Cement and fertiliser depots still stack pallets by hand. One worker may move 50 kg sacks all shift, and backs give out. They need a **column-mounted pneumatic sack manipulator**: an arm bolted to the floor that picks up one lying sack, carries its weight and lets one person guide it onto a pallet.

The arm works indoors in abrasive dust, where shop air is available but electricity is not wanted. Nothing can hang from the roof. It is a middle-priced product: cost matters, but not more than holding the sack safely. If the air fails, neither arm nor sack may fall. Pulling the wrong lever must not release a hanging sack. If a sack bursts, the arm must not fly up unchecked. Maintenance staff must be able to shut off and vent the air.

| Need | Target or limit |
|---|---|
| Yearly volume | 300 |
| Load | one sack of 25 or 50 kg, up to 450 mm wide and 150 mm thick |
| Working area | 2.0 to 2.8 m from the column's axis, at every working height, all round without an end stop |
| Lift | sack's underside from the floor to 1.6 m |
| Lifting speed | about 0.4 m/s |
| Rate | one sack a minute |
| Clear height | 3.4 m, arm fully raised |
| Mass | 260 kg at most |
| Floor fixing | eight M16 bonded anchors on a 430 mm circle |
| Air supply | 7 bar |
| Rough handling | 200 N at the handles, also against any end stop |

## Design

## What the sack does to the arm

I allow 38 kg for gripper and hanger, so 88 kg hangs at the tip. An arm that folds far enough for the 2.0 m circle and still reaches 2.8 m at floor level becomes about 4 m long when stretched level. With 12 kg of boom, 34 kg of elbow frame and cylinder, and 35 kg of jib, the column sees about 4.8 kN m. Each outermost anchor then pulls 4 × 4.8 / (8 × 0.43) = 5.6 kN.

The second load case is a person hauling at 200 N against a stop. At full reach that is 200 × 3.36 = 670 N m about the elbow.

## Folding arm under a low roof

The jib reaches 1,550 mm to an upright elbow. The boom's pivot lies 550 mm further out, 2,670 mm above the floor, and the boom is 1,900 mm long. It swings from 57.5° down to about 9° up.

| Choice | Taken | Alternative and why it loses |
|---|---|---|
| Lift | swinging boom | Upright cylinder over the gripper: 1.6 m lift + 0.3 m gripper + at least 1.6 m closed length = 3.5 m, above the 3.4 m limit |
| Column | 219 × 6 pipe | 168 × 6: only 40 MPa, but leans 0.30° instead of 0.13°, so the arm drifts more |
| Slew support | hub plus rollers | Hub alone: bearings whose load lines meet the axis 104 mm apart would carry about 46 kN each, and the spigot 180 MPa at every lift |
| Elbow | pin held at both ends | Pin held at one end: 2.46 kN m on 40 mm diameter = 390 MPa |
| Lift cylinder | 125 mm bore | 100 mm bore at the full 7 bar: 3% in hand at the top |
| Grip | jaws under the sack | Suction: dusty paper leaks, and lost air drops the sack |

A 10 mm column wall would be stiffer still, but adds 46 kg and breaks the mass limit: 281 kg.

## Turning by hand without drift

Slew and elbow have no motor; the operator walks the load round. The slew hub runs on two opposed taper roller bearings, 65 mm bore. Four 85 mm nylon rollers on a drop post run on the pipe, on average 460 mm below the hub. With the arm straight they take about 2.7 kN each. The worst case is an elbow bent by about 35°, when the two on one side take it all: 4.55 / (2 × 0.46) = 4.9 kN each. Eccentric axles set them against the pipe.

With the elbow bent, about 1.85 kN m passes the rollers by and bends the 65 mm spigot: 70 MPa. If an oval pipe lifts the rollers off, the spigot sees 180 MPa, so it is S355 with a 3 mm fillet.

The elbow hub has two 40 mm bore taper bearings. Bosses above and below share the moment at 10.4 kN each, which leaves 77 MPa in the pin. A peg and a fan stop the swing at ±135°.

## Lifting force through the swing

At 5.6 bar the cylinder gives 0.56 × 12,272 × 0.95 = 6.5 kN.

| Boom | Lever | Available | Needed |
|---|---|---|---|
| On the floor | 322 mm | 2,100 N m | 1,015 N m |
| Level | 394 mm | 2,570 N m | 1,890 N m |
| Top | 368 mm | 2,405 N m | 1,865 N m |

The boom stalls with 86 kg in the jaws when level and 79 kg at the top, so regulated pressure also limits overload. The 50 × 50 × 4 boom sees about 65 MPa from the tip load at the cylinder's pin. Weight lowers it; the rod side only breathes.

## Jaws that go under, then stay shut

The gripper hangs plumb on a rod end and swivels on a thrust bearing. A toothed ring limits the swivel to ±158°, so the tubes cannot wind up. The 200 N load gives 174 N m there.

A 63 mm cylinder pulls a crosshead up; four links turn two jaws by 60°. The pull is 0.7 × 2,803 = 1.96 kN. Each jaw gets 86 N m open and 76 at the least, or 72 after seal losses. I estimate that a cradled sack pushes back with 35 to 75 N m. That is tight, and the worst sack may stall them. The cylinder must grow to 80 mm bore, which gives 72 × 4,536 / 2,803 = 117 N m; the parts round it, swivel housing included, have to be reworked to suit.

## Air that fails safe

A piloted check valve on the lift cylinder holds the boom. Another in the jaws' closing port keeps the grip. Both hand levers spring to centre.

The lift cylinder's own pressure shows whether a sack hangs. Below 2.2 bar an interlock valve lets the jaws open; above it they stay shut. I estimate 1.25 to 2.0 bar empty and 2.5 to 4.0 bar with 50 kg. A 25 kg sack near the floor makes no more than the empty gripper at the top, so a valve in the hanger that trips on weight must replace the interlock valve. It may cost some lift height.

At rated speed about 61 l/min leaves the rod side. A flow fuse there shuts at 120 l/min, so a burst sack leaves the boom braked by trapped air. Air is too soft for this: an oil-filled check cylinder beside the lift cylinder must hold the rise near 0.4 m/s. Its size has to be worked out, within the 25 kg that the mass limit leaves for all the changes.

The supply tube, 10 mm polyurethane, rises inside the column to a rotary elbow, so slew has no end stop. It then follows jib, boom and handlebar, with loops at the joints. Two 4 mm pilot tubes run inside the boom.

## Making 300 a year

This volume suits saw, laser, lathe and welding fixtures, without casting patterns.

| Pieces | Material | Process and what it asks |
|---|---|---|
| Column, jib, frame and boom tubes | S235 | sawn, ends coped; vent holes where welding closes them |
| Flange, gussets, lugs, links, horns | S235 | laser, flat outlines |
| Roller plates, jaw arms | S355 | laser |
| Covers; deck | S235; S355 | laser, press brake |
| Hubs, spigot, bosses, jaw tubes | S355 | turned; hub seats finished after welding |
| Jaw blades | wear steel 450 HB | laser, bent at 15 mm radius |
| Handle rails | S355 | bent tube, ends pressed flat |
| Joint pins, jaw shafts | C45 | turned |
| Hanger rod | 42CrMo4 | turned from hexagon bar |
| Swivel housing | aluminium 6061-T6 | milled |
| Rollers | PA6 | turned |

Cylinders, bearings, bushes, seals, valves, fittings and fasteners are bought in standard sizes, except that the lift cylinder's 470 mm stroke is made to order.

## Putting it up and looking after it

The column is anchored first. The jib, with its bearing cups pressed in on the bench, is lowered over the spigot, and the upper bearing's inner ring, seal and nut follow from above. Then come rollers, elbow frame, boom, lift cylinder and gripper. Jaws and links are joined on the bench and enter the housing from below.

For service the gripper is set down with its jaws open and the shut-off valve vents the supply. Air trapped beyond the hand valves is released with the lever and the valves' buttons.

## Against the brief

| Target | Verdict |
|---|---|
| 300 a year, middle price | process suits it; not costed, which must be done before release |
| 50 kg | lift met, 79 kg at stall at the top, to be summed again with the changes' weight; jaw closing **missed** with the worst sack, otherwise to be tested |
| Sack size | open jaws clear it: 608 mm between the lips, 166 mm under the housing; closing round the widest sack to be tested |
| 2.0 to 2.8 m, all round | met: 1.74 to 3.12 m at every working height |
| 1.6 m lift | met: about 1.8 m with jaws shut, before the changes to hanger and jaw cylinder; to be checked again with them |
| 0.4 m/s | 12°/s × 1.9 m = 0.40 m/s; throttle setting to be tested |
| One sack a minute | two full lift strokes take 11 s; to be tested in use; fatigue at the rod lugs' welds and the spigot's fillet has to be worked out |
| 3.4 m height | met: 3.02 m with tubes |
| 260 kg | estimated 231 kg, perhaps 4 more with welds and air tubes, without the changes asked for; to be weighed |
| Anchors, 7 bar | eight M16 on 430 mm, and 10 bar cylinders and valves: met; 200 N on the grips raises the pull to 6.7 kN, to be checked for the floor's concrete |
| 200 N at handles | pressing down on one grip gives 173 MPa in the S355 rail; hauling sideways bends the rails' flat ends, to be worked out and tested. Stops: 85 MPa in the elbow's peg (13.4 kN, 8.5 mm out) and 130 MPa on the swivel's tooth (6.4 kN) stay below yield; the peg's weld is still to be sized |
| Air failure | check valves hold boom and jaws; to be tested |
| No release while hanging | 50 kg to be tested; **25 kg missed** below about 0.55 m |
| Burst sack | **missed**: braked, but I estimate a 0.5 m jump at 1.6 m/s; to be tested |
| Shut-off and venting | met, with the separate release steps |
| Dust, no electricity | air only; the hubs' seals need dust lips (type AS, not A), and wear of the open bushes is to be tested |

Other trade-offs remain. The sack moves 0.88 m outward as the boom rises to level, and the operator must follow. The grips are only about 60 mm above the floor at pick-up and near 2 m at the top, so the operator stoops and reaches. For work near the floor a second pair of grips, with levers to both valves, must be added at standing height; the rails then need a new sum for 200 N, and the swivel's stop must keep this pair from under the raised boom. With the sack at 1.6 m the present grips are about 1.7 m up; the buyer must be asked whether that reach will do. Column lean must be held by hand, by estimate a few newtons; a test must show whether a sack drifts when let go, and if so, slew and elbow need friction brakes.

To the buyer: the model that follows still lacks the five changes asked for above, to jaw force, release lock, burst-sack brake, grips and hub seals. All five hold up its release.

design.py (build123d, millimetres) builds the pieces and their assembly, and ends with product, the parts list, where each made piece names the folder of its shop programs. Its other words: bodies: what moves as one, the first standing still; joins: how the copies of a body hold; joints: a tree, each at 0 in the pose drawn; stops: copies that meet at the end of a range; loops: pins that close a linkage; cables: drawn only; order: each copy with the way it comes from, and how far; show: about six seconds of the product at work; stands: false if it is held, hung or bolted down; mounted: what a wall, door or bench holds; carries: the load of its use; yearly: how many are made in a year; spec: the ratings, loads, sizes and flows of such a product; drives: what moves each axis; tools: tool points with their payload. Part 1 of 4:

FILE: design.py
import math

from build123d import *


UP = (Align.CENTER, Align.CENTER, Align.MIN)
DOWN = (Align.CENTER, Align.CENTER, Align.MAX)
SUB = Mode.SUBTRACT


def sin(degrees):
    return math.sin(math.radians(degrees))


def cos(degrees):
    return math.cos(math.radians(degrees))


def tan(degrees):
    return math.tan(math.radians(degrees))


def polar(radius, degrees, centre=(0, 0)):
    return centre[0] + radius * cos(degrees), centre[1] + radius * sin(degrees)


def bearing_of(a, b):
    """The direction from a to b, in degrees."""
    return math.degrees(math.atan2(b[1] - a[1], b[0] - a[0]))


def walk(start, heading, legs, turns):
    """The corners of a line that turns clockwise between its legs."""
    points = [start]
    for leg, turn in zip(legs, (*turns, 0)):
        points.append(polar(leg, heading, points[-1]))
        heading -= turn
    return points


# ---------------------------------------------------------------- sizes
SHEET, PLATE, LUG, SLAB = 4, 5, 10, 15  # stock thicknesses
BEND_R = {SHEET: 4, PLATE: 6}  # inside bend radius by thickness
RUNNING = 0.05  # play of a shaft in a bush
SLIDING = 0.02  # play of a shaft in a bearing's inner ring
TIGHT, TIGHT_IN_NYLON = 0.04, 0.08  # interference of a bearing ring that is pressed
SHIM_T = 1  # shim rings are picked on assembly, to fill what tube, plate and welding leave
SHIMS = {16: 22, 25: 35, 30: 42}  # DIN 988: outside by bore
END_PLAY = 1  # of a rod end and its spacers in their fork
CUT_PLAY = 0.3  # of a piece in a laser-cut hole
EDGE_BREAK = 0.4  # chamfer on the open cut edges of pieces that are too large to tumble
VENT_D = 4  # in every tube that welding closes
RELIEF = 3.15  # width of a thread's relief groove
SUNK_SCREW, SUNK_HOLE, SUNK_HEAD = (10, 1.5), 10.2, 22.4  # ISO 10642 M10, 10.9, in the roller axles, tightened to 50 N m on bare steel
HOSE_D, SIGNAL_D = 10, 4  # polyurethane air tubes 10 x 6.5 and 4 x 2.5
G18, G14, G38, G12, G34 = (9.73, 0.907), (13.16, 1.337), (16.66, 1.337), (20.96, 1.814), (26.44, 1.814)  # ISO 228 pipe threads: diameter, pitch

# Column
FLANGE_D, FLANGE_DRAIN = 490, 60
ANCHORS, ANCHOR_CIRCLE, ANCHOR_HOLE, ANCHOR_PROUD = 8, 430, 18, 30
GUSSETS, GUSSET_OUT, GUSSET_H, GUSSET_LAND, GUSSET_TURN = 4, 110, 200, 8, -15
PIPE_D, PIPE_WALL, COLUMN_H = 219, 6, 2335
CAP_D, CAP_T, CAP_LIP = 211, 20, 6
CAP_PILOT = PIPE_D - 2 * PIPE_WALL - 0.4  # turned to suit each pipe, so that the spigot stands in the middle of the rollers' track
PIPE_L = COLUMN_H - SLAB - CAP_LIP
AIR_Z, AIR_TURN, AIR_OUT = 1180, 125, 165  # the air service unit stands behind the column
SHELF_W, SHELF_END, SHELF_UP, SHELF_HOLE = 60, 200, 22, 30.5
GUIDE_D, GUIDE_WALL, GUIDE_R = 22, 1.5, 66  # leads the air tube from the column's flank into the spigot
GUIDE_Z, GUIDE_OUT, GUIDE_IN_SPIGOT = 1420, PIPE_D / 2 + 4, 20

# Hubs: each turns on two opposed taper roller bearings between two seals. A ring nut clamps the cones on a distance tube, whose shim sets their play
SLEW_BEARING, ELBOW_BEARING = (65, 100, 23, 17.5, 23), (40, 68, 19, 14.5, 19)  # ISO 355 32013 and 32008: bore, outside, width, cup's width, cone's width
ABUTMENTS = {SLEW_BEARING: 73, ELBOW_BEARING: 46}  # distance tube and shim are no wider than this, so that the cone's cage runs free
DISTANCE_PLAY, HUB_SHIM_PLAY = 1, 0.2  # on their shaft
HUB_SEALS, SEAL_ROOM = {SLEW_BEARING: (80, 10), ELBOW_BEARING: (50, 8)}, 11  # DIN 3760: bore, width
SLEEVE_PROUD = 2
SLEEVE_L = SEAL_ROOM + SLEEVE_PROUD
SLEW_NUT, ELBOW_NUT = ((60, 2), 80, 15), ((35, 1.5), 50, 11)  # GUK: thread, outside, height
NUT_TRAVEL, NUT_SPARE = 2, 4  # how far a ring nut can be drawn on, and the thread left above it
SLEW_HUB_D, SLEW_HUB_L, SLEW_HUB_WAIST, SLEW_HUB_UP = 115, 124, 91, 6
# With the elbow bent, 1850 N m of the moment passes the rollers by and bends the spigot: 70 MPa, or 180 if it takes all alone
SPIGOT_SEAT, SPIGOT_FILLET, SPIGOT_BORE = SLEW_BEARING[0] - SLIDING, 3, 25
CAP_BORE, SPIGOT_TAIL_L, SPIGOT_COLLAR_D, SPIGOT_COLLAR_L = 80, 30, 86, SLEW_HUB_UP - SLEEVE_PROUD
SPIGOT_SEAT_END = SLEW_HUB_UP + SLEW_HUB_L - NUT_TRAVEL
SPIGOT_TOP = SLEW_HUB_UP + SLEW_HUB_L + SLEEVE_PROUD + SLEW_NUT[2] + NUT_SPARE
SPIGOT_TAP_DEPTH, HEAD_BUSH_HEX, HEAD_BUSH_IN = 16, 6, 12  # a reducing bush G3/4 x G1/4 closes the spigot's top

# Jib
JIB_REACH = 1550
BEAM, BEAM_TOP = (60, 100, 4), 2455  # hollow sections: wide, high, wall
BEAM_BOTTOM = BEAM_TOP - BEAM[1]
POST, DROP_POST_X, DROP_POST_L = (60, 60, 4), 240, 515
POST_CAP_W = 56
BRACE, BRACE_SLOPE, BRACE_KINK_X = (50, 50, 3), 23, 1355
BRACE_L = (BRACE_KINK_X - DROP_POST_X - POST[0] / 2) / cos(BRACE_SLOPE)
BRACE_HEAD_Z = BEAM_BOTTOM - BRACE[1] / 2
ROLLER_D, ROLLER_L, ROLLER_WAIST, ROLLER_SPREAD = 85, 45, 40, 19
ROLLER_LEVELS = (2045, 1895)  # undersides of the roller plates
ROLLER_X, ROLLER_Y = polar((PIPE_D + ROLLER_D) / 2, ROLLER_SPREAD)
ROLLER_EAR_R, ROLLER_PLATE_GRIP = 34, 30
BALL_BORE, BALL_OD, BALL_W = 20, 47, 14  # ISO 15 bearing 6204
AXLE_FOOT_D, AXLE_FOOT_L, AXLE_COLLAR_D, AXLE_COLLAR_L, AXLE_THREAD, AXLE_THREAD_L = 40, 4, 28, 6, (16, 2), 26
ECCENTRIC = 2  # an axle is turned about its screw until its roller bears on the column
AXLE_TAP_DEPTH, AXLE_DRILL_DEPTH = 18, 22
ROLLER_SPACER_D = 26
ELBOW_HUB_D, ELBOW_HUB_L, ELBOW_HUB_WAIST, ELBOW_HUB_Z = 80, 185, 58, 2295
PEG_W, PEG_L, PEG_DROP = 20, 80, 13  # elbow stop

# Elbow frame, about the elbow's axis
ELBOW_POSE, ELBOW_SWING = -62, 135
UPPER_BOSS_D, UPPER_BOSS_L = 60, 46
UPPER_BOSS_Z = ELBOW_HUB_Z + ELBOW_HUB_L + SLEEVE_PROUD + SHIM_T
LOWER_BOSS_D, LOWER_BOSS_L, LOWER_BOSS_SEAT, LOWER_BOSS_HOLE = 50, 115, 45, 18
LOWER_BOSS_TOP = ELBOW_HUB_Z - SLEEVE_PROUD
BOSS_BORE = ELBOW_BEARING[0] + 0.2  # both bosses are welded on one mandrel, and this play takes the welds' pull
ELBOW_PIN_D, ELBOW_PIN_Z = ELBOW_BEARING[0] - SLIDING, LOWER_BOSS_TOP - LOWER_BOSS_SEAT
ELBOW_PIN_NOSE = (28, 12)  # across, long: it gathers the distance tube and the shim from wherever they lie in the hub
ELBOW_PIN_THREAD_L = 2 * NUT_TRAVEL + ELBOW_NUT[2] + NUT_SPARE / 2
ELBOW_PIN_SHANK = UPPER_BOSS_Z + UPPER_BOSS_L - 2 * NUT_TRAVEL - ELBOW_PIN_Z
ELBOW_SCREW, ELBOW_TAP_DEPTH, ELBOW_DRILL_DEPTH = (16, 2), 26, 34
FAN_R, FAN_RING_D, FAN_Z = 62, 66, 2281
FRAME_POST_X, FRAME_POST_Z, FRAME_POST_L = 460, 2205, 490
FRAME_BACK = FRAME_POST_X - POST[0] / 2
FLAT_TUBE, BOTTOM_TUBE = (60, 40, 3), (40, 60, 3)
MIDDLE_TUBE_Z, BOTTOM_TUBE_Z = 2504, 2245
TOP_TUBE_SLOPE, TOP_TUBE_TOE = 23, 35
TOP_TUBE_L = (FRAME_BACK - TOP_TUBE_TOE) / cos(TOP_TUBE_SLOPE)  # along its upper face
TOP_TUBE_LAND = 3  # the toe is cut back by this
PIVOT = (550, 2670)
PIVOT_LUG_R, PIVOT_LUG_BACK, PIVOT_LUG_DROP = 26, 108, 65
BOSS_D = 50
PIVOT_BUSH = (25, 32, 25, 39, 3.5)  # ISO 2795 flanged bush: bore, outside, length, flange, its thickness
BOOM_BOSS_L, EYE_BOSS_L = 52, 62
EYE = (FRAME_POST_X + POST[0] / 2 + BOSS_D / 2, 2250)
BOOM_PIN_GRIP, BOOM_PIN_HEX, BOOM_PIN_THREAD, BOOM_PIN_THREAD_L = POST[0] + 2 * LUG, 32, (16, 2), 24
PIN_HEAD, KEEPER, KEEPER_GAP = 10, (12, 30), 0.3  # a keeper beside its head stops a pin from turning in its lugs
M16_WASHER = (17, 30, 3)

# Boom, about its pivot
BOOM, BOOM_L, BOOM_NOSE = (50, 50, 4), 1900, 25
TIP_PIN_AT = (BOOM_L, -3)  # below the middle, so that the rod end's head clears the roof
ROD_PIN_AT = (1190, -65)
ROD_LUG_R, ROD_LUG_W, ROD_LUG_TOP = 30, 110, 10
CLIPS = {16: (15.2, 1), 25: (23.9, 1.2), 30: (28.6, 1.5)}  # DIN 471 by shaft: groove, thickness
CLIP_PLAY = 0.1
ROD_PIN, TIP_PIN, TIP_PIN_HEAD = (30, BOOM[0] + 2 * PLATE, 36), (16, BOOM[0], 22), 4  # shank, grip, across the head
EYE_SPACER_D = 38
TIP_NOTCH_W, TIP_NOTCH_BACK, TIP_NOTCH_R = 34, 45, 6
TIP_SPACER_D, TIP_SPACER_FACE, TIP_SPACER_CONE = 30, 23, 0.9  # the rod end's eye bears on this cone at the end of its tilt
BOOM_GROMMETS, BOOM_GROMMET = (110, 1820), (16, 10, 21, 2, 17.4)  # two pilot tubes run inside the boom. Places; hole, bore, flange, its thickness, barb

# Lift cylinder ISO 15552 125 x 470, about its rear mounting face
LIFT_BORE, LIFT_STROKE, LIFT_CAP, LIFT_SQUARE, LIFT_BOLTS, LIFT_BOSS_D, LIFT_REAR_BOSS = 125, 470, 42, 140, 110, 60, 6
LIFT_BODY, LIFT_SHOULDER = 160 + LIFT_STROKE, 65  # the standard's L8 and WH
LIFT_ROD_D, LIFT_THREAD, LIFT_THREAD_L, LIFT_NUT_H = 32, (27, 2), 54, 13
LIFT_RIB, LIFT_POCKET = 6, 8
CLEVIS_L, CLEVIS_BASE, CLEVIS_GAP, CLEVIS_W, CLEVIS_R = 50, 20, 70, 130, 25  # ISO 15552 MP2
# Rod ends: bore, ball, ball's width, eye, eye's width, length, shank, thread, thread's length
ROD_EYE = (30, 50.8, 37, 70, 25, 110, 41, LIFT_THREAD, 51)  # ISO 8139
ROD_END = (16, 28.6, 21, 42, 15, 64, 22, (16, 1.5), 28)  # ISO 12240-4

# Jaws, about their hinges; the x axis runs along the blade's tongue
GRIPPER_POSE = -18
HINGE_X, JAW_TILT = 115, 22
JAW_TUBE_D, JAW_TUBE_BORE, JAW_TUBE_L, JAW_SEAT_DEPTH = 30, 20, 285, 18
JAW_BUSH = (16, 22, 16, 28, 3)  # ISO 2795
BLADE_BEND_R = 15  # wear plate wants three thicknesses
BLADE_LEGS, BLADE_TURNS = (95, 102, 131), (24, 32)
BLADE = walk((0, JAW_TUBE_D / 2 + PLATE), 0, BLADE_LEGS, BLADE_TURNS)
BLADE_W, BLADE_ROOT_W, TONGUE_W, BLADE_ROOT, BLADE_TAPER_END, BLADE_CORNER = 500, 400, 260, 12, 96, 5
BLADE_HOLE_D, BLADE_HOLE_PITCH = 45, 76
BLADE_ROWS = ((4, 44), (5, 62))  # holes, and their distance from the main bend: above it, below it
LIP = polar(PLATE, -90 - sum(BLADE_TURNS), BLADE[-1])
HINGE_Z = LIP[0] * sin(JAW_TILT) - LIP[1] * cos(JAW_TILT)  # the open lips stand on the floor
CRANK_R, CRANK_ANGLE, CRANK_EYE_R, ARM_BELLY, ARM_NOSE = 88, 180, 12, 38, 25
HORN_Y, HORN_FOOT, HORN_TIP = 112, (5, 85), (74, 86)
HORN_BACK, HORN_THROAT = (40, 64), (-12, 52)

# Linkage
LINK_L, LINK_W, LINK_BUSH = 43, 24, (12, 14, 9, 20, 1)  # ISO 3547 flanged bush
CROSSHEAD, CROSSHEAD_PIN_X, CROSSHEAD_TAP_DEPTH = (100, 50, 20), 38, 20  # its underside is flush, and stays above the side plates' edges
CROSSHEAD_HOLE, CROSSHEAD_POCKET_D, CROSSHEAD_POCKET_H = 16.5, 34, 12  # it is clamped on the rod between two nuts, the lower one in this pocket
LINK_SCREW, LINK_SHOULDER = (10, 1.5), 12  # ISO 7379 shoulder screw 12 x 12
LINK_OUT = (LINK_SHOULDER + LINK_BUSH[4]) / 2  # from the screw's seat to the middle of the link
CRANK_PIN = polar(CRANK_R, CRANK_ANGLE, (HINGE_X, HINGE_Z))
CROSSHEAD_Z = CRANK_PIN[1] - math.sqrt(LINK_L**2 - (CRANK_PIN[0] - CROSSHEAD_PIN_X) ** 2)

# Grip cylinder ISO 15552 63 x 320, about its lower face
GRIP_BORE, GRIP_STROKE, GRIP_CAP, GRIP_SQUARE, GRIP_BOLTS, GRIP_CORNER = 63, 320, 40, 75, 56.5, 9
GRIP_BODY, GRIP_SHOULDER = 121 + GRIP_STROKE, 37  # the standard's L8 and WH
GRIP_BOSS_D, GRIP_FRONT_BOSS, GRIP_REAR_BOSS, GRIP_SCREW_DEPTH = 45, 27, 4, 16
GRIP_ROD_D, GRIP_THREAD, GRIP_THREAD_L, GRIP_NUT_H = 20, (16, 1.5), 32, 14.8
GRIP_TRAVEL = 90  # the jaws are shut with the rod right in, and open on their horns with the rod so far out
DECK_Z = CROSSHEAD_Z + CROSSHEAD[2] / 2 + GRIP_NUT_H + GRIP_TRAVEL + GRIP_SHOULDER

# Housing
HOUSING_W, HOUSING_TOP, HOUSING_BOTTOM, HOUSING_TOP_X, HOUSING_X, COVER_SLOPE = 330, 360, 166, 140, 190, 65
INSIDE_W = HOUSING_W - 2 * PLATE
COVER_SEAM, COVER_SKIRT = 0.5, 116
CYLINDER_WINDOW, HOSE_SLOT, SEAM_SLOT = 79, (84, 28), (10, 260)
HORN_SLOT_Y, HORN_SLOT_TOP = (65, 125), 28
DECK_W, DECK_FLANGE, M8_HOLE = 100, 30, 9
SHAFT_BOSS_D, SHAFT_BOSS_L, SET_SCREW, SET_SCREW_AT = 30, 14, (6, 1), 8
SHAFT_FLAT_L, SHAFT_FLAT_AT = 10, 6.8  # the set screws stand in these flats: length, distance from the axis

# Hanger and swivel
HANGER_D, HANGER_L, HANGER_THREAD_L, HANGER_ENGAGED = 20, 252, 38, 26
HANGER_HEX, HANGER_HEAD_L, HANGER_UP = 30, 12, GRIP_REAR_BOSS + 0.5  # the gripper hangs on this head, which also takes a spanner
CROSS_PIN_D, CROSS_PIN_L, CROSS_PINS = 5, 24, (12, 20)  # ISO 8752, so far from the rod's tip. They lock it in the rod end, and bear 280 N m
THRUST_BORE, THRUST_OD, THRUST_H = 20, 35, 10  # ISO 104 bearing 51104
THRUST_SEAT, THRUST_SEAT_L = THRUST_BORE + 0.01, 4  # k5
SWIVEL_BOSS_D, SWIVEL_BEVEL, SWIVEL_FLANGE, SWIVEL_BUSH = 46, 6, 25, (20, 23, 20)
SWIVEL_ROOM_D, SWIVEL_ROOM_H = THRUST_OD + 1, HANGER_UP + HANGER_HEAD_L + THRUST_H
SWIVEL_H = SWIVEL_ROOM_H + SWIVEL_BUSH[2]
# A ring on the rod's head has a tooth, which meets a rib in the housing. 200 N at the grips is 174 N m, or 6.4 kN on their flanks: 130 MPa
STOP_RING_D, STOP_TOOTH_R, STOP_TOOTH_ANGLE = 48, 29.5, 24
STOP_ROOM_D, STOP_ROOM_H, STOP_RIB_R, STOP_RIB_ANGLE, STOP_RIB_FILLET = 66, 15, 24.5, 20, 3
CENTRING_PLAY = 0.2  # of the ring that centres the housing on the cylinder's rear boss
SWIVEL_SWING = 180 - (STOP_TOOTH_ANGLE + STOP_RIB_ANGLE) / 2
TIP_Z = DECK_Z + GRIP_BODY + HANGER_UP + HANGER_L - HANGER_ENGAGED + ROD_END[5]
BOOM_DROP = math.degrees(math.asin((PIVOT[1] - TIP_Z) / math.hypot(*TIP_PIN_AT))) + bearing_of((0, 0), TIP_PIN_AT)

# Handlebar
RAIL_D, RAIL_WALL, RAIL_R, RAIL_START, RAIL_SLOPE = 25, 2, 75, (55, 303), 4
RAIL_LEGS, RAIL_TURNS, RAIL_BOLTS = (170, 612, 148), (11, 38), (15, 55)
RAIL_FLAT, RAIL_FLAT_W, RAIL_RUN_OUT = 120, 38, 30  # the end that is pressed flat
RAIL = walk(RAIL_START, -RAIL_SLOPE, RAIL_LEGS, RAIL_TURNS)
RAIL_Y = (HOUSING_W + RAIL_D) / 2
CROSS_ROD_D, CROSS_ROD_AT = 10, 235
PANEL_AT, PANEL_LEGS, PANEL_HOLE, PANEL_CORNER = 596, (45, 120), 16.4, 5
VALVE_Y, VALVE_DOWN = 110, 32
VALVE_W, VALVE_T, VALVE_ENDS, VALVE_NECK, LEVER_SWING = 35, 24, (-16, 80), (16, 1), 15
VALVE_OUTLETS, VALVE_INLET, VALVE_EXHAUSTS = (36, 60), 48, (27, 69)
HANDGRIP_D, HANDGRIP_BORE, HANDGRIP_L, HANDGRIP_END = 30, 24.2, 115, 3
ELBOW_UP, ELBOW_OUT, FITTING_L, FITTING_D, HOSE_IN, SIGNAL_IN = 17, 27, 24, 18, 16, 10  # push-in fittings
TIE_W, TIE_T = 4.8, 1.3
BEAM_TIES, BOOM_TIES, TOP_TUBE_TIE, RAIL_TIES = (640, 1320), (665, 870, 1260, 1465, 1795), 380, (60, 255)
RAIL_HOSE_OUT, RAIL_HOSE_DIP = 16.8, 55
HANGER_TIE_DOWN, HANGER_HOSE_OUT, HANGER_TIE_TAIL = 44, 36, 30


# ---------------------------------------------------------------- shapes that several pieces share
def turned(outside, inside=()):
    """A round piece about z from its outer and inner profiles, each a list of (diameter, z) that runs upward."""
    inside = list(inside) or [(0, outside[0][1]), (0, outside[-1][1])]
    with BuildPart() as part:
        with BuildSketch(Plane.XZ):
            Polygon(*[(d / 2, z) for d, z in [*outside, *inside[::-1]]], align=None)
        revolve(axis=Axis.Z)
    return part.part


def barrel(d, length, edge=0.5, start=0):
    return [(d - 2 * edge, start), (d, start + edge), (d, start + length - edge), (d - 2 * edge, start + length)]


def bore(d, length, edge=0.5, start=0):
    return [(d + 2 * edge, start), (d, start + edge), (d, start + length - edge), (d + 2 * edge, start + length)]


def spacer_profiles(d, hole, length):
    return barrel(d, length, 0.3), [(hole, 0), (hole, length)]


def flipped(profile, length):
    return [(d, length - z) for d, z in profile[::-1]]


def stud(thread, start, length):
    """A threaded end that rises from a shoulder at start: relief groove, thread, lead-in."""
    d, pitch = thread
    root = d - 1.5 * pitch
    return [(root, start), (root, start + RELIEF), (d, start + RELIEF), (d, start + length - 0.75 * pitch), (root, start + length)]


def tapped(thread, tap_depth, drill_depth):
    """A blind tapped hole that rises from z = 0."""
    d, pitch = thread
    return [(d, 0), (d, tap_depth), (d - pitch, tap_depth), (d - pitch, drill_depth), (0, drill_depth + (d - pitch) / 2 / tan(59))]


def hollow_section(section):
    """EN 10219 hollow section, across x."""
    wide, high, wall = section
    with BuildSketch(Plane.YZ) as sketch:
        RectangleRounded(wide, high, 2 * wall)
        RectangleRounded(wide - 2 * wall, high - 2 * wall, wall, mode=SUB)
    return sketch.sketch


def cope_start(section, boss_d):
    """How far from a boss's axis the side walls of a coped tube end."""
    return math.sqrt((boss_d / 2) ** 2 - (section[0] / 2 - section[2]) ** 2)


def vent_at(section, x):
    return Location((x, 0, -section[1] / 2))


def folded(start, heading, legs, turns, thickness, radius=None):
    """The side view of a strip that is bent clockwise; start and legs are those of its outer face."""
    radius = radius or BEND_R[thickness]
    shorter = [thickness * tan(turn / 2) for turn in (0, *turns, 0)]
    outer = walk(start, heading, legs, turns)
    inner = walk(polar(thickness, heading - 90, start), heading, [leg - a - b for leg, a, b in zip(legs, shorter, shorter[1:])], turns)
    with BuildSketch(Plane.XZ) as sketch:
        with BuildLine():
            FilletPolyline(*outer, radius=radius + thickness)
            FilletPolyline(*inner, radius=radius)
            Line(outer[0], inner[0])
            Line(outer[-1], inner[-1])
        make_face()
    return sketch.sketch


def flange_plane(point, slope):
    """The outer face of a flange that runs down at slope from a corner of the side view."""
    return Plane((point[0], 0, point[1]), (cos(slope), 0, -sin(slope)), (sin(slope), 0, cos(slope)))


def tangent(point, centre, radius, side):
    """Where a line from point touches a circle; side is 1 with the circle on its left."""
    return polar(radius, bearing_of(centre, point) + side * math.degrees(math.acos(radius / math.dist(point, centre))), centre)


def corners(sketch, *points):
    return [v for v in sketch.vertices() if any(math.dist((v.X, v.Y), p) < 0.01 for p in points)]


def eye_outline(points, centre, radius):
    """An outline that runs anticlockwise through points and closes round an eye."""
    into, out = tangent(points[-1], centre, radius, 1), tangent(points[0], centre, radius, -1)
    sweep_angle = (bearing_of(centre, out) - bearing_of(centre, into)) % 360
    with BuildSketch() as sketch:
        with BuildLine():
            Polyline(out, *points, into)
            CenterArc(centre, radius, bearing_of(centre, into), sweep_angle)
        make_face()
    return sketch.sketch


# ---------------------------------------------------------------- column
def make_base_flange():
    with BuildPart() as flange:
        Cylinder(FLANGE_D / 2, SLAB, align=UP)
        chamfer(flange.edges().group_by(Axis.Z)[-1], EDGE_BREAK)
        Hole(FLANGE_DRAIN / 2)
        with PolarLocations(ANCHOR_CIRCLE / 2, ANCHORS):
            Hole(ANCHOR_HOLE / 2)
    return flange.part


def make_gusset():
    snipe = 1.5 * GUSSET_LAND  # clears the pipe's weld
    with BuildPart() as gusset:
        with BuildSketch():
            Polygon((snipe, 0), (GUSSET_OUT, 0), (GUSSET_OUT, GUSSET_LAND), (GUSSET_LAND, GUSSET_H), (0, GUSSET_H), (0, snipe), align=None)
        extrude(amount=LUG)
    return gusset.part


def make_column_pipe():
    with BuildPart() as pipe:
        with BuildSketch(Plane.XY.rotated((0, 0, 180))):
            Circle(PIPE_D / 2)
            Circle(PIPE_D / 2 - PIPE_WALL, mode=SUB)
        extrude(amount=PIPE_L)
        chamfer(pipe.edges().group_by(Axis.Z)[-1].sort_by(SortBy.RADIUS)[-1], EDGE_BREAK)
        with Locations(Plane.YZ.shift_origin((0, 0, GUIDE_Z - SLAB))):
            Cylinder(GUIDE_D / 2, PIPE_D, align=UP, mode=SUB)
    return pipe.part


GUIDE_L = COLUMN_H - SPIGOT_TAIL_L + GUIDE_IN_SPIGOT - GUIDE_Z


def make_guide_tube():
    with BuildPart() as guide:
        with BuildLine(Plane.XZ):
            FilletPolyline((GUIDE_OUT, 0), (0, 0), (0, GUIDE_L), radius=GUIDE_R)
        with BuildSketch(Plane.YZ.offset(GUIDE_OUT)):
            Circle(GUIDE_D / 2)
            Circle(GUIDE_D / 2 - GUIDE_WALL, mode=SUB)
        sweep()
    return guide.part


CAP_OUTSIDE = [(CAP_PILOT - 4, 0), (CAP_PILOT, 2), (CAP_PILOT, CAP_T - CAP_LIP), (CAP_D, CAP_T - CAP_LIP), *barrel(CAP_D, CAP_T, EDGE_BREAK)[2:]]
CAP_INSIDE = bore(CAP_BORE, CAP_T, 1)


def make_column_cap():
    return turned(CAP_OUTSIDE, CAP_INSIDE)


def make_air_shelf():
    with BuildPart() as shelf:
        with BuildSketch() as plan:
            Rectangle(SHELF_END, SHELF_W, align=(Align.MIN, Align.CENTER))
            fillet(plan.vertices().group_by(Axis.X)[-1], 12)
            Circle(PIPE_D / 2, mode=SUB)
            with Locations((AIR_OUT, 0)):
                Circle(SHELF_HOLE / 2, mode=SUB)
        extrude(amount=PLATE)
    return shelf.part


SPIGOT_TAIL = [*barrel(CAP_BORE - RUNNING, SPIGOT_TAIL_L, 1, -SPIGOT_TAIL_L)[:2], (CAP_BORE - RUNNING, 0), (SPIGOT_COLLAR_D, 0)]
SPIGOT_STEM = [
    (SPIGOT_COLLAR_D, SPIGOT_COLLAR_L), (SPIGOT_SEAT, SPIGOT_COLLAR_L), (SPIGOT_SEAT, SPIGOT_SEAT_END - 1), (SPIGOT_SEAT - 2, SPIGOT_SEAT_END),
    *stud(SLEW_NUT[0], SPIGOT_SEAT_END, SPIGOT_TOP - SPIGOT_SEAT_END),
]


def make_spigot():
    floor = SPIGOT_TOP - SPIGOT_TAP_DEPTH
    with BuildPart() as spigot:
        add(turned(SPIGOT_TAIL + SPIGOT_STEM, [(SPIGOT_BORE, -SPIGOT_TAIL_L), (SPIGOT_BORE, floor), (G34[0], floor), (G34[0], SPIGOT_TOP)]))
        shoulder = spigot.edges().filter_by(GeomType.CIRCLE).filter_by_position(Axis.Z, SPIGOT_COLLAR_L - 0.1, SPIGOT_COLLAR_L + 0.1)
        fillet(shoulder.sort_by(SortBy.RADIUS)[0], SPIGOT_FILLET)
    return spigot.part


# ---------------------------------------------------------------- jib
def cup_seat(bearing):
    """Diameter and depth."""
    return bearing[1] - TIGHT, bearing[2] + SEAL_ROOM


def hub_profiles(d, length, waist, bearing):
    seat, depth = cup_seat(bearing)
    end = [(seat + 2, 0), (seat, 1), (seat, depth), (waist, depth)]
    return barrel(d, length, 1), end + flipped(end, length)


SLEW_HUB = hub_profiles(SLEW_HUB_D, SLEW_HUB_L, SLEW_HUB_WAIST, SLEW_BEARING)
ELBOW_HUB = hub_profiles(ELBOW_HUB_D, ELBOW_HUB_L, ELBOW_HUB_WAIST, ELBOW_BEARING)


def make_slew_hub():
    return turned(*SLEW_HUB)


def make_elbow_hub():
    return turned(*ELBOW_HUB)


def sleeve_profiles(bearing):
    """The end that faces out of the hub lies on top; the slew's is chamfered to clear the spigot's fillet."""
    land, hole, edge = HUB_SEALS[bearing][0], bearing[0] + RUNNING, SPIGOT_FILLET if bearing == SLEW_BEARING else 0.5
    return [(land - 2, 0), (land, 2), (land, SLEEVE_L - 0.5), (land - 1, SLEEVE_L)], bore(hole, SLEEVE_L)[:2] + bore(hole, SLEEVE_L, edge)[2:]


def make_slew_sleeve():
    return turned(*sleeve_profiles(SLEW_BEARING))


def make_elbow_sleeve():
    return turned(*sleeve_profiles(ELBOW_BEARING))


def cone_front(bearing):
    """How deep in its hub a cone ends."""
    return SEAL_ROOM + bearing[4]


SLEW_SPACER, ELBOW_SPACER = ((ABUTMENTS[bearing], bearing[0] + DISTANCE_PLAY, length - 2 * cone_front(bearing) - SHIM_T)
                             for bearing, length in ((SLEW_BEARING, SLEW_HUB_L), (ELBOW_BEARING, ELBOW_HUB_L)))


def make_slew_spacer():
    return turned(*spacer_profiles(*SLEW_SPACER))


def make_elbow_spacer():
    return turned(*spacer_profiles(*ELBOW_SPACER))


def flat_ring(hole, d, thickness):
    with BuildPart() as ring:
        with BuildSketch():
            Circle(d / 2)
            Circle(hole / 2, mode=SUB)
        extrude(amount=thickness)
    return ring.part


def make_slew_shim():
    return flat_ring(SLEW_BEARING[0] + HUB_SHIM_PLAY, ABUTMENTS[SLEW_BEARING], SHIM_T)


def make_elbow_shim():
    return flat_ring(ELBOW_BEARING[0] + HUB_SHIM_PLAY, ABUTMENTS[ELBOW_BEARING], SHIM_T)


BEAM_START, BEAM_END = cope_start(BEAM, SLEW_HUB_D), JIB_REACH - cope_start(BEAM, ELBOW_HUB_D)


def make_jib_beam():
    with BuildPart() as beam:
        extrude(Pos(BEAM_START) * hollow_section(BEAM), BEAM_END - BEAM_START)
        Hole(SLEW_HUB_D / 2, BEAM[1])
        with Locations((JIB_REACH, 0)):
            Hole(ELBOW_HUB_D / 2, BEAM[1])
        with Locations(vent_at(BEAM, DROP_POST_X)):
            Hole(VENT_D / 2, BEAM[2])
    return beam.part


def make_drop_post():
    with BuildPart() as post:
        extrude(hollow_section(POST), DROP_POST_L)
    return post.part


def make_post_cap():
    with BuildPart() as cap:
        with BuildSketch():
            RectangleRounded(POST_CAP_W, POST_CAP_W, 6)
            Circle(2.5, mode=SUB)  # vent and drain
        extrude(amount=SHEET)
    return cap.part


def make_brace():
    with BuildPart() as brace:
        extrude(Pos(-BRACE[1]) * hollow_section(BRACE), BRACE_L + 2 * BRACE[1])
        split(bisect_by=Plane((0, 0, 0), z_dir=(cos(BRACE_SLOPE), 0, -sin(BRACE_SLOPE))))
        split(bisect_by=Plane((BRACE_L, 0, 0), z_dir=(-cos(BRACE_SLOPE / 2), 0, sin(BRACE_SLOPE / 2))))
    return brace.part


BRACE_HEAD_L = JIB_REACH - BRACE_KINK_X
BRACE_HEAD_START = cope_start(BRACE, ELBOW_HUB_D)


def make_brace_head():
    """Runs from the elbow's axis back to the brace."""
    with BuildPart() as head:
        extrude(Pos(BRACE_HEAD_START) * hollow_section(BRACE), BRACE_HEAD_L)
        split(bisect_by=Plane((BRACE_HEAD_L, 0, 0), z_dir=(-cos(BRACE_SLOPE / 2), 0, sin(BRACE_SLOPE / 2))))
        Hole(ELBOW_HUB_D / 2, BRACE[1])
        with Locations(vent_at(BRACE, BRACE_HEAD_L / 2)):
            Hole(VENT_D / 2, BRACE[2])
    return head.part


AXLE_SCREWS = [polar(ECCENTRIC, side * (ROLLER_SPREAD + 90), (ROLLER_X, side * ROLLER_Y)) for side in (-1, 1)]


def make_roller_plate():
    face = DROP_POST_X - POST[0] / 2
    end, edge = face + ROLLER_PLATE_GRIP, POST[0] / 2 + 14
    side = tangent((end, edge), (ROLLER_X, ROLLER_Y), ROLLER_EAR_R, 1)
    with BuildPart() as plate:
        with BuildSketch() as plan:
            Polygon((ROLLER_X - 20, -ROLLER_Y), (side[0], -side[1]), (end, -edge), (end, edge), side, (ROLLER_X - 20, ROLLER_Y), align=None)
            with Locations((ROLLER_X, -ROLLER_Y), (ROLLER_X, ROLLER_Y)):
                Circle(ROLLER_EAR_R)
            with Locations((face + POST[0] / 2, 0)):
                RectangleRounded(POST[0], POST[1] + CUT_PLAY, POST[2], mode=SUB)
            fillet([v for v in plan.vertices() if abs(v.X - (ROLLER_X - 20)) < 0.01] + corners(plan, (end, edge), (end, -edge)), 6)
        extrude(amount=LUG)
        with Locations(*[(x, y, LUG) for x, y in AXLE_SCREWS]):
            CounterSinkHole(SUNK_HOLE / 2, SUNK_HEAD / 2, counter_sink_angle=90)
    return plate.part


AXLE_SEAT_END = AXLE_COLLAR_L + ROLLER_L - 1
AXLE_OUTSIDE = [
    (AXLE_FOOT_D - 1, 0), (AXLE_FOOT_D, 0.5), (AXLE_FOOT_D, AXLE_FOOT_L), (AXLE_COLLAR_D, AXLE_FOOT_L), (AXLE_COLLAR_D, AXLE_COLLAR_L),
    (BALL_BORE - SLIDING, AXLE_COLLAR_L), (BALL_BORE - SLIDING, AXLE_SEAT_END - 1), (BALL_BORE - 2, AXLE_SEAT_END),
    *stud(AXLE_THREAD, AXLE_SEAT_END, AXLE_THREAD_L),
]


def make_roller_axle():
    with BuildPart() as axle:
        add(turned(AXLE_OUTSIDE))
        with Locations((ECCENTRIC, 0)):
            add(turned(tapped(SUNK_SCREW, AXLE_TAP_DEPTH, AXLE_DRILL_DEPTH), [(0, 0)]), mode=SUB)
    return axle.part


ROLLER_SEAT = [(BALL_OD + 1, 0), (BALL_OD - TIGHT_IN_NYLON, 0.5), (BALL_OD - TIGHT_IN_NYLON, BALL_W), (ROLLER_WAIST, BALL_W)]
ROLLER_OUTSIDE, ROLLER_INSIDE = barrel(ROLLER_D, ROLLER_L, 2), ROLLER_SEAT + flipped(ROLLER_SEAT, ROLLER_L)


def make_roller():
    return turned(ROLLER_OUTSIDE, ROLLER_INSIDE)


ROLLER_SPACER = (ROLLER_SPACER_D, BALL_BORE + 0.5, ROLLER_L - 2 * BALL_W)  # outside, bore, length
EYE_SPACER = (EYE_SPACER_D, ROD_PIN[0] + 0.5, (BOOM[0] - ROD_EYE[2] - END_PLAY) / 2)
TIP_SPACER = (TIP_SPACER_D, TIP_PIN[0] + 0.5, (BOOM[0] - 2 * BOOM[2] - ROD_END[2] - END_PLAY) / 2)


def make_roller_spacer():
    return turned(*spacer_profiles(*ROLLER_SPACER))


def make_stop_peg():
    with BuildPart() as peg:
        Box(PEG_W, PEG_W, PEG_L, align=UP)
    return peg.part


# ---------------------------------------------------------------- elbow frame
UPPER_BOSS = barrel(UPPER_BOSS_D, UPPER_BOSS_L, 1), bore(BOSS_BORE, UPPER_BOSS_L)


def make_upper_boss():
    return turned(*UPPER_BOSS)


LOWER_BOSS_INSIDE = [(LOWER_BOSS_HOLE, 0), (LOWER_BOSS_HOLE, LOWER_BOSS_L - LOWER_BOSS_SEAT), (BOSS_BORE, LOWER_BOSS_L - LOWER_BOSS_SEAT),
                     *bore(BOSS_BORE, LOWER_BOSS_L)[2:]]


def make_lower_boss():
    return turned(barrel(LOWER_BOSS_D, LOWER_BOSS_L), LOWER_BOSS_INSIDE)


ELBOW_PIN_L = ELBOW_PIN_SHANK + ELBOW_PIN_THREAD_L
ELBOW_PIN_OUTSIDE = [(ELBOW_PIN_NOSE[0], 0), (ELBOW_PIN_D, ELBOW_PIN_NOSE[1]), *barrel(ELBOW_PIN_D, ELBOW_PIN_SHANK, 1)[2:],
                     *stud(ELBOW_NUT[0], ELBOW_PIN_SHANK, ELBOW_PIN_THREAD_L)]


def make_elbow_pin():
    """The draw screw holds it on the floor of the lower boss; the ring nut on its top clamps the upper boss and the cones."""
    return turned(ELBOW_PIN_OUTSIDE, [*tapped(ELBOW_SCREW, ELBOW_TAP_DEPTH, ELBOW_DRILL_DEPTH), (0, ELBOW_PIN_L)])


def make_stop_fan():
    """Its two edges meet the flanks of the peg at the ends of the elbow's swing."""
    point = (-PEG_W / 2 / sin(ELBOW_SWING), 0)
    with BuildPart() as fan:
        with BuildSketch():
            Polygon(point, polar(3 * FAN_R, ELBOW_SWING, point), polar(3 * FAN_R, -ELBOW_SWING, point), align=None)
            Circle(FAN_R, mode=Mode.INTERSECT)
            Circle(FAN_RING_D / 2)
            Circle((LOWER_BOSS_D + CUT_PLAY) / 2, mode=SUB)
        extrude(amount=LUG)
    return fan.part


def frame_tube(section, boss_d):
    start = cope_start(section, boss_d)
    with BuildPart() as tube:
        extrude(Pos(start) * hollow_section(section), FRAME_BACK - start)
        Hole(boss_d / 2, section[1])
        with Locations(vent_at(section, FRAME_BACK / 2)):
            Hole(VENT_D / 2, section[2])
    return tube.part


def make_middle_tube():
    return frame_tube(FLAT_TUBE, UPPER_BOSS_D)


def make_bottom_tube():
    return frame_tube(BOTTOM_TUBE, LOWER_BOSS_D)


def make_top_tube():
    """The origin is the point of the bevel on which it stands, in its upper face."""
    down = -FLAT_TUBE[1] / 2
    with BuildPart() as tube:
        extrude(Pos(TOP_TUBE_LAND, 0, down) * hollow_section(FLAT_TUBE), TOP_TUBE_L)
        split(bisect_by=Plane((0, 0, 0), z_dir=(sin(TOP_TUBE_SLOPE), 0, cos(TOP_TUBE_SLOPE))))
        split(bisect_by=Plane((TOP_TUBE_L, 0, 0), z_dir=(-cos(TOP_TUBE_SLOPE), 0, sin(TOP_TUBE_SLOPE))))
        with Locations(Pos(0, 0, down) * vent_at(FLAT_TUBE, TOP_TUBE_L / 2)):
            Hole(VENT_D / 2, FLAT_TUBE[2])
    return tube.part


def make_frame_post():
    with BuildPart() as post:
        extrude(hollow_section(POST), FRAME_POST_L)
    return post.part


def make_pivot_lug():
    back, front = -PIVOT_LUG_BACK, FRAME_POST_X + POST[0] / 2 - PIVOT[0]
    top = FRAME_POST_Z + FRAME_POST_L - PIVOT[1] - 7
    with BuildPart() as lug:
        with BuildSketch() as side:
            add(eye_outline([(back, top), (back, -PIVOT_LUG_DROP), (front, -PIVOT_LUG_DROP)], (0, 0), PIVOT_LUG_R))
            fillet(side.vertices().group_by(Axis.X)[0], 6)
            Circle(PIVOT_BUSH[0] / 2, mode=SUB)
        extrude(amount=LUG)
    return lug.part


def make_keeper():
    with BuildPart() as keeper:
        with BuildSketch():
            RectangleRounded(*KEEPER, 2)
        extrude(amount=PLATE)
    return keeper.part


def make_eye_boss():
    return turned(barrel(BOSS_D, EYE_BOSS_L, 1), bore(PIVOT_BUSH[1], EYE_BOSS_L))


def hex_head(across):
    """What the lathe leaves of a hexagon bar below z = 0."""
    rim = math.ceil(across / cos(30))
    return [(across - 1, -PIN_HEAD), (rim, 2 - PIN_HEAD), (rim, 0)]


def hex_pin(profile, across):
    with BuildPart() as pin:
        with BuildSketch(Plane.XY.offset(-PIN_HEAD)):
            RegularPolygon(across / 2, 6, major_radius=False)
        extrude(amount=PIN_HEAD + profile[-1][1])
        add(turned(profile), mode=Mode.INTERSECT)
    return pin.part


BOOM_PIN_SHANK = BOOM_PIN_GRIP + SHIM_T  # the washer seats on the shoulder, so the nut does not bend the lugs
BOOM_PIN_LAND = M16_WASHER[2] - 0.5  # centres the washer
BOOM_PIN_OUTSIDE = [
    *hex_head(BOOM_PIN_HEX), (PIVOT_BUSH[0] - RUNNING, 0), (PIVOT_BUSH[0] - RUNNING, BOOM_PIN_SHANK - 0.5), (PIVOT_BUSH[0] - 1, BOOM_PIN_SHANK),
    (BOOM_PIN_THREAD[0], BOOM_PIN_SHANK), (BOOM_PIN_THREAD[0], BOOM_PIN_SHANK + BOOM_PIN_LAND),
    *stud(BOOM_PIN_THREAD, BOOM_PIN_SHANK + BOOM_PIN_LAND, BOOM_PIN_THREAD_L),
]


def make_boom_pin():
    return hex_pin(BOOM_PIN_OUTSIDE, BOOM_PIN_HEX)


# ---------------------------------------------------------------- boom
BOOM_START = cope_start(BOOM, BOSS_D)


def make_boom_tube():
    with BuildPart() as tube:
        extrude(Pos(BOOM_START) * hollow_section(BOOM), BOOM_L + BOOM_NOSE - BOOM_START)
        with Locations(Plane.XZ):
            Hole(BOSS_D / 2, BOOM[0])
            with Locations(TIP_PIN_AT):
                Hole(TIP_PIN[0] / 2, BOOM[0])
        with BuildSketch(Plane.XY.offset(-BOOM[1] / 2)):
            with Locations((BOOM_L, 0)):
                RectangleRounded(2 * TIP_NOTCH_BACK, TIP_NOTCH_W, TIP_NOTCH_R)  # the hanger swings through here
            with Locations(*[(x, 0) for x in BOOM_GROMMETS]):
                Circle(BOOM_GROMMET[0] / 2)
        extrude(amount=BOOM[2], mode=SUB)
    return tube.part


def make_boom_boss():
    return turned(barrel(BOSS_D, BOOM_BOSS_L), bore(PIVOT_BUSH[1], BOOM_BOSS_L))


def make_rod_lug():
    top = ROD_LUG_TOP - ROD_PIN_AT[1]
    with BuildPart() as lug:
        with BuildSketch() as side:
            add(eye_outline([(ROD_LUG_W / 2, top), (-ROD_LUG_W / 2, top)], (0, 0), ROD_LUG_R))
            fillet(side.vertices().group_by(Axis.Y)[-1], 8)
            Circle((ROD_PIN[0] + CUT_PLAY) / 2, mode=SUB)
        extrude(amount=PLATE)
    return lug.part


def clip_end(d, grip):
    """A pin's end beyond its grip, with the groove for a circlip."""
    (groove, thickness), shaft, start = CLIPS[d], d - RUNNING, grip + CLIP_PLAY
    end = start + thickness + CLIP_PLAY
    return [(shaft, start), (groove, start), (groove, end), (shaft, end), (shaft, end + 2.5), (d - 2, end + 3.5)]


def clip_shank(d, grip):
    return [(d - RUNNING, 0), *clip_end(d, grip + SHIM_T)]


ROD_PIN_OUTSIDE = [*hex_head(ROD_PIN[2]), *clip_shank(*ROD_PIN[:2])]
TIP_PIN_OUTSIDE = [(TIP_PIN[2] - 2, -TIP_PIN_HEAD), (TIP_PIN[2], 1 - TIP_PIN_HEAD), (TIP_PIN[2], 0), *clip_shank(*TIP_PIN[:2])]


def make_rod_pin():
    return hex_pin(ROD_PIN_OUTSIDE, ROD_PIN[2])


def make_tip_pin():
    return turned(TIP_PIN_OUTSIDE)


def make_eye_spacer():
    return turned(*spacer_profiles(*EYE_SPACER))


TIP_SPACER_OUTSIDE = [(TIP_SPACER_FACE, 0), (TIP_SPACER_D, TIP_SPACER_CONE), *spacer_profiles(*TIP_SPACER)[0][2:]]


def make_tip_spacer():
    return turned(TIP_SPACER_OUTSIDE, spacer_profiles(*TIP_SPACER)[1])


# ---------------------------------------------------------------- hanger
HANGER_SEAT_END, HANGER_NECK = HANGER_HEAD_L + THRUST_SEAT_L, HANGER_L - HANGER_THREAD_L
HANGER_RIM = math.ceil(HANGER_HEX / cos(30))
HANGER_OUTSIDE = [
    (HANGER_HEX - 1, 0), (HANGER_RIM, 1), (HANGER_RIM, HANGER_HEAD_L), (THRUST_SEAT, HANGER_HEAD_L), (THRUST_SEAT, HANGER_SEAT_END),
    (HANGER_D - RUNNING, HANGER_SEAT_END), *barrel(HANGER_D - RUNNING, HANGER_NECK)[2:],
    (ROD_END[7][0], HANGER_NECK), *stud(ROD_END[7], HANGER_NECK, HANGER_THREAD_L)[3:],  # no relief groove, because this neck carries bending
]


def make_hanger_rod():
    with BuildPart() as rod:
        with BuildSketch():
            RegularPolygon(HANGER_HEX / 2, 6, major_radius=False)
        extrude(amount=HANGER_L)
        add(turned(HANGER_OUTSIDE), mode=Mode.INTERSECT)
        with Locations(*[Plane.XZ.shift_origin((0, 0, HANGER_L - down)) for down in CROSS_PINS]):
            Hole(CROSS_PIN_D / 2, HANGER_D)
    return rod.part


def sector(radius, middle, angle):
    """A wedge with its point on the axis, which reaches past radius."""
    return [(0, 0), polar(2 * radius, middle - angle / 2), polar(2 * radius, middle + angle / 2)]


def make_stop_ring():
    with BuildPart() as ring:
        with BuildSketch():
            Polygon(*sector(STOP_TOOTH_R, -90, STOP_TOOTH_ANGLE), align=None)
            Circle(STOP_TOOTH_R, mode=Mode.INTERSECT)
            Circle(STOP_RING_D / 2)
            RegularPolygon((HANGER_HEX + CUT_PLAY) / 2, 6, major_radius=False, mode=SUB)
        extrude(amount=LUG)
    return ring.part


def make_centring_ring():
    return flat_ring(GRIP_BOSS_D + CENTRING_PLAY, STOP_ROOM_D - CENTRING_PLAY, GRIP_REAR_BOSS)

def stop_room():
    """The room in which the stop ring turns, with the rib left standing."""
    with BuildSketch() as room:
        Circle(STOP_ROOM_D / 2)
        Polygon(*sector(STOP_ROOM_D, 90, STOP_RIB_ANGLE), align=None, mode=SUB)
        Circle(STOP_RIB_R)
        fillet(corners(room, *[polar(STOP_ROOM_D / 2, 90 + side * STOP_RIB_ANGLE / 2) for side in (-1, 1)]), STOP_RIB_FILLET)
    return room.sketch


def make_swivel_housing():
    with BuildPart() as housing:
        with BuildSketch():
            RectangleRounded(GRIP_SQUARE, GRIP_SQUARE, GRIP_CORNER)
            with GridLocations(GRIP_BOLTS, GRIP_BOLTS, 2, 2):
                Circle(M8_HOLE / 2, mode=SUB)
        extrude(amount=SWIVEL_FLANGE)
        Cylinder(SWIVEL_BOSS_D / 2, SWIVEL_H, align=UP)
        chamfer(housing.edges().group_by(Axis.Z)[-1], SWIVEL_BEVEL)
        Hole(STOP_ROOM_D / 2, GRIP_REAR_BOSS)
        Hole(SWIVEL_ROOM_D / 2, SWIVEL_ROOM_H)
        Hole(SWIVEL_BUSH[1] / 2)
        rims = housing.edges().filter_by(GeomType.CIRCLE)
        chamfer([rims.group_by(Axis.Z)[-1].sort_by(SortBy.RADIUS)[0]] + [e for e in rims.group_by(Axis.Z)[0] if e.radius > GRIP_CORNER + 1], 0.5)
        extrude(stop_room(), STOP_ROOM_H, mode=SUB)
    return housing.part


# ---------------------------------------------------------------- gripper
SIDE_HOLES = [polar(along, -RAIL_SLOPE, RAIL_START) for along in RAIL_BOLTS]


def make_side_plate():
    shoulder = HOUSING_TOP - (HOUSING_X - HOUSING_TOP_X) * tan(COVER_SLOPE)
    half = [(HOUSING_X, HOUSING_BOTTOM), (HOUSING_X, shoulder), (HOUSING_TOP_X, HOUSING_TOP)]
    with BuildPart() as plate:
        with BuildSketch() as side:
            Polygon(*half, *[(-x, z) for x, z in half[::-1]], align=None)
            fillet(side.vertices(), BEND_R[SHEET] + SHEET)
            with Locations((-HINGE_X, HINGE_Z), (HINGE_X, HINGE_Z)):
                Circle(JAW_BUSH[0] / 2, mode=SUB)
            with Locations(*SIDE_HOLES):
                Circle(M8_HOLE / 2, mode=SUB)
        extrude(amount=PLATE)
    return plate.part


COVER_LEGS = (HOUSING_TOP_X - COVER_SEAM, COVER_SKIRT)


def cover_windows():
    """What is cut from the top of a cover: room for the cylinder, its fittings, and a screwdriver."""
    with BuildSketch() as windows:
        RectangleRounded(CYLINDER_WINDOW, CYLINDER_WINDOW, GRIP_CORNER)
        RectangleRounded(2 * HOSE_SLOT[0], HOSE_SLOT[1], 3)
        RectangleRounded(2 * SEAM_SLOT[0], SEAM_SLOT[1], 3)
    return windows.sketch


def horn_slot():
    """On the skirt, from its upper corner."""
    with BuildSketch() as slot:
        with Locations((HORN_SLOT_TOP, HORN_SLOT_Y[0])):
            RectangleRounded(COVER_SKIRT, HORN_SLOT_Y[1] - HORN_SLOT_Y[0], 3, align=(Align.MIN, Align.MIN))
    return slot.sketch


def make_cover():
    with BuildPart() as cover:
        extrude(folded((COVER_SEAM, 0), 0, COVER_LEGS, (COVER_SLOPE,), SHEET), INSIDE_W / 2, both=True)
        extrude(cover_windows(), -SHEET, mode=SUB)
        extrude(flange_plane((HOUSING_TOP_X, 0), COVER_SLOPE) * horn_slot(), 2 * SHEET, both=True, mode=SUB)
    return cover.part


DECK_LEGS = (DECK_FLANGE, DECK_W, DECK_FLANGE)
DECK_PILOT = GRIP_BOSS_D + CUT_PLAY


def make_deck():
    with BuildPart() as deck:
        extrude(folded((-DECK_W / 2, -DECK_FLANGE), 90, DECK_LEGS, (90, 90), PLATE), INSIDE_W / 2, both=True)
        Hole(DECK_PILOT / 2, PLATE)
        with GridLocations(GRIP_BOLTS, GRIP_BOLTS, 2, 2):
            Hole(M8_HOLE / 2, PLATE)
    return deck.part


def make_shaft_boss():
    with BuildPart() as boss:
        add(turned(barrel(SHAFT_BOSS_D, SHAFT_BOSS_L), [(JAW_BUSH[0], 0), (JAW_BUSH[0], SHAFT_BOSS_L)]))
        with Locations(Plane.XZ.shift_origin((0, 0, SET_SCREW_AT))):
            Cylinder(SET_SCREW[0] / 2, SHAFT_BOSS_D, align=DOWN, mode=SUB)
    return boss.part


JAW_SHAFT_OUTSIDE = barrel(JAW_BUSH[0] - RUNNING, HOUSING_W, 0.5)
SHAFT_FLATS = (PLATE + SET_SCREW_AT, HOUSING_W - PLATE - SET_SCREW_AT)


def make_jaw_shaft():
    with BuildPart() as shaft:
        add(turned(JAW_SHAFT_OUTSIDE))
        with Locations(*[(0, -SHAFT_FLAT_AT, z) for z in SHAFT_FLATS]):
            Box(JAW_BUSH[0], JAW_BUSH[0], SHAFT_FLAT_L, align=(Align.CENTER, Align.MAX, Align.CENTER), mode=SUB)
    return shaft.part


JAW_SEAT = [(JAW_BUSH[1] + 1, 0), (JAW_BUSH[1], 0.5), (JAW_BUSH[1], JAW_SEAT_DEPTH), (JAW_TUBE_BORE, JAW_SEAT_DEPTH + (JAW_BUSH[1] - JAW_TUBE_BORE) / 2 / tan(59))]


def make_jaw_tube():
    return turned(barrel(JAW_TUBE_D, JAW_TUBE_L), JAW_SEAT + flipped(JAW_SEAT, JAW_TUBE_L))


def blade_plan():
    """The blade's outline, seen square to its upper flange from the tongue's bend."""
    half = [(-2 * BLADE_LEGS[0], TONGUE_W / 2), (BLADE_ROOT, TONGUE_W / 2), (BLADE_ROOT, BLADE_ROOT_W / 2), (BLADE_TAPER_END, BLADE_W / 2), (BLADE_W, BLADE_W / 2)]
    with BuildSketch() as plan:
        Polygon(*[(x, -y) for x, y in half], *half[::-1], align=None)
        fillet([v for v in plan.vertices() if abs(v.X - BLADE_ROOT) < 0.01], BLADE_CORNER)
    return plan.sketch


def make_jaw_blade():
    upper, lower = flange_plane(BLADE[1], BLADE_TURNS[0]), flange_plane(BLADE[2], sum(BLADE_TURNS))
    with BuildPart() as blade:
        extrude(folded(BLADE[0], 0, BLADE_LEGS, BLADE_TURNS, PLATE, BLADE_BEND_R), BLADE_W / 2, both=True)
        fillet([e for e in blade.edges() if abs(e.length - PLATE) < 0.01 and e.center().X > BLADE[2][0] + BLADE_HOLE_D], BLADE_CORNER)
        extrude(upper * blade_plan(), BLADE_LEGS[2], both=True, mode=Mode.INTERSECT)
        for plane, along, count in ((upper, BLADE_LEGS[1] - BLADE_ROWS[0][1], BLADE_ROWS[0][0]), (lower, BLADE_ROWS[1][1], BLADE_ROWS[1][0])):
            with Locations(plane.location * Pos(along, 0)):
                with GridLocations(0, BLADE_HOLE_PITCH, 1, count):
                    Hole(BLADE_HOLE_D / 2, 2 * PLATE)
    return blade.part


ARM_PIN = polar(CRANK_R, CRANK_ANGLE + JAW_TILT)


def make_jaw_arm():
    top, slot = JAW_TUBE_D / 2, (JAW_TUBE_D + CUT_PLAY) / 2
    knee = (BLADE_LEGS[0] - PLATE * tan(BLADE_TURNS[0] / 2), top)
    nose = polar(ARM_NOSE, -BLADE_TURNS[0], knee)
    chin = polar(LUG, -BLADE_TURNS[0] - 90, nose)
    belly = [(-ARM_BELLY / 2, -ARM_BELLY), (ARM_BELLY / 2, -ARM_BELLY)]
    with BuildPart() as arm:
        with BuildSketch() as side:
            add(eye_outline([*belly, chin, nose, knee, (-slot, top)], ARM_PIN, CRANK_EYE_R))
            fillet(corners(side, knee, *belly), 2 * LUG)
            with Locations((0, top)):
                SlotCenterToCenter(2 * top, 2 * slot, rotation=90, mode=SUB)  # saddle for the jaw tube
            with Locations(ARM_PIN):
                Circle(LINK_SCREW[0] / 2, mode=SUB)
        extrude(amount=LUG)
    return arm.part


def make_jaw_horn():
    """Stands on the tongue. Its tip meets the deck's flange, and stops the jaw when it is open."""
    seat = polar(BLADE[0][1], 90 - JAW_TILT)
    heel, toe = (polar(along, -JAW_TILT, seat) for along in HORN_FOOT)
    low, high = ((DECK_W / 2 - HINGE_X, z) for z in HORN_TIP)
    with BuildPart() as horn:
        with BuildSketch():
            with BuildLine():
                Line(heel, toe)
                ThreePointArc(toe, HORN_BACK, high)
                Line(high, low)
                ThreePointArc(low, HORN_THROAT, heel)
            make_face()
        extrude(amount=PLATE)
    return horn.part


def make_link():
    with BuildPart() as link:
        with BuildSketch():
            with Locations((LINK_L / 2, 0)):
                SlotCenterToCenter(LINK_L, LINK_W)
            with Locations((0, 0), (LINK_L, 0)):
                Circle(LINK_BUSH[1] / 2, mode=SUB)
        extrude(amount=LUG)
    return link.part


def make_crosshead():
    with BuildPart() as crosshead:
        Box(*CROSSHEAD)
        with Locations(Plane.XY.offset(-CROSSHEAD[2] / 2).reverse()):
            CounterBoreHole(CROSSHEAD_HOLE / 2, CROSSHEAD_POCKET_D / 2, CROSSHEAD_POCKET_H)
        with Locations(Plane.XZ):
            with GridLocations(2 * CROSSHEAD_PIN_X, 0, 2, 1):
                Hole((LINK_SCREW[0] - LINK_SCREW[1]) / 2, CROSSHEAD[1])
        with Locations(Plane.XZ.offset(CROSSHEAD[1] / 2), Plane.XZ.offset(-CROSSHEAD[1] / 2)):
            with GridLocations(2 * CROSSHEAD_PIN_X, 0, 2, 1):
                Hole(LINK_SCREW[0] / 2, CROSSHEAD_TAP_DEPTH)
    return crosshead.part


# ---------------------------------------------------------------- handlebar
def rail_run_out(wall):
    """From the flat end to the round tube, so far under the skin."""
    flat_t, round_d = max(2 * (RAIL_WALL - wall), 0.2), RAIL_D - 2 * wall
    with BuildPart() as run_out:
        with BuildSketch(Plane.YZ.offset(RAIL_FLAT + wall / 4)):
            with Locations((RAIL_D / 2 - RAIL_WALL, 0)):
                RectangleRounded(flat_t, RAIL_FLAT_W - 2 * wall, 0.05)
        with BuildSketch(Plane.YZ.offset(RAIL_FLAT + RAIL_RUN_OUT)):
            RectangleRounded(round_d - 0.1, round_d - 0.1, round_d / 2 - 0.1)
        loft(ruled=True)
    return run_out.part
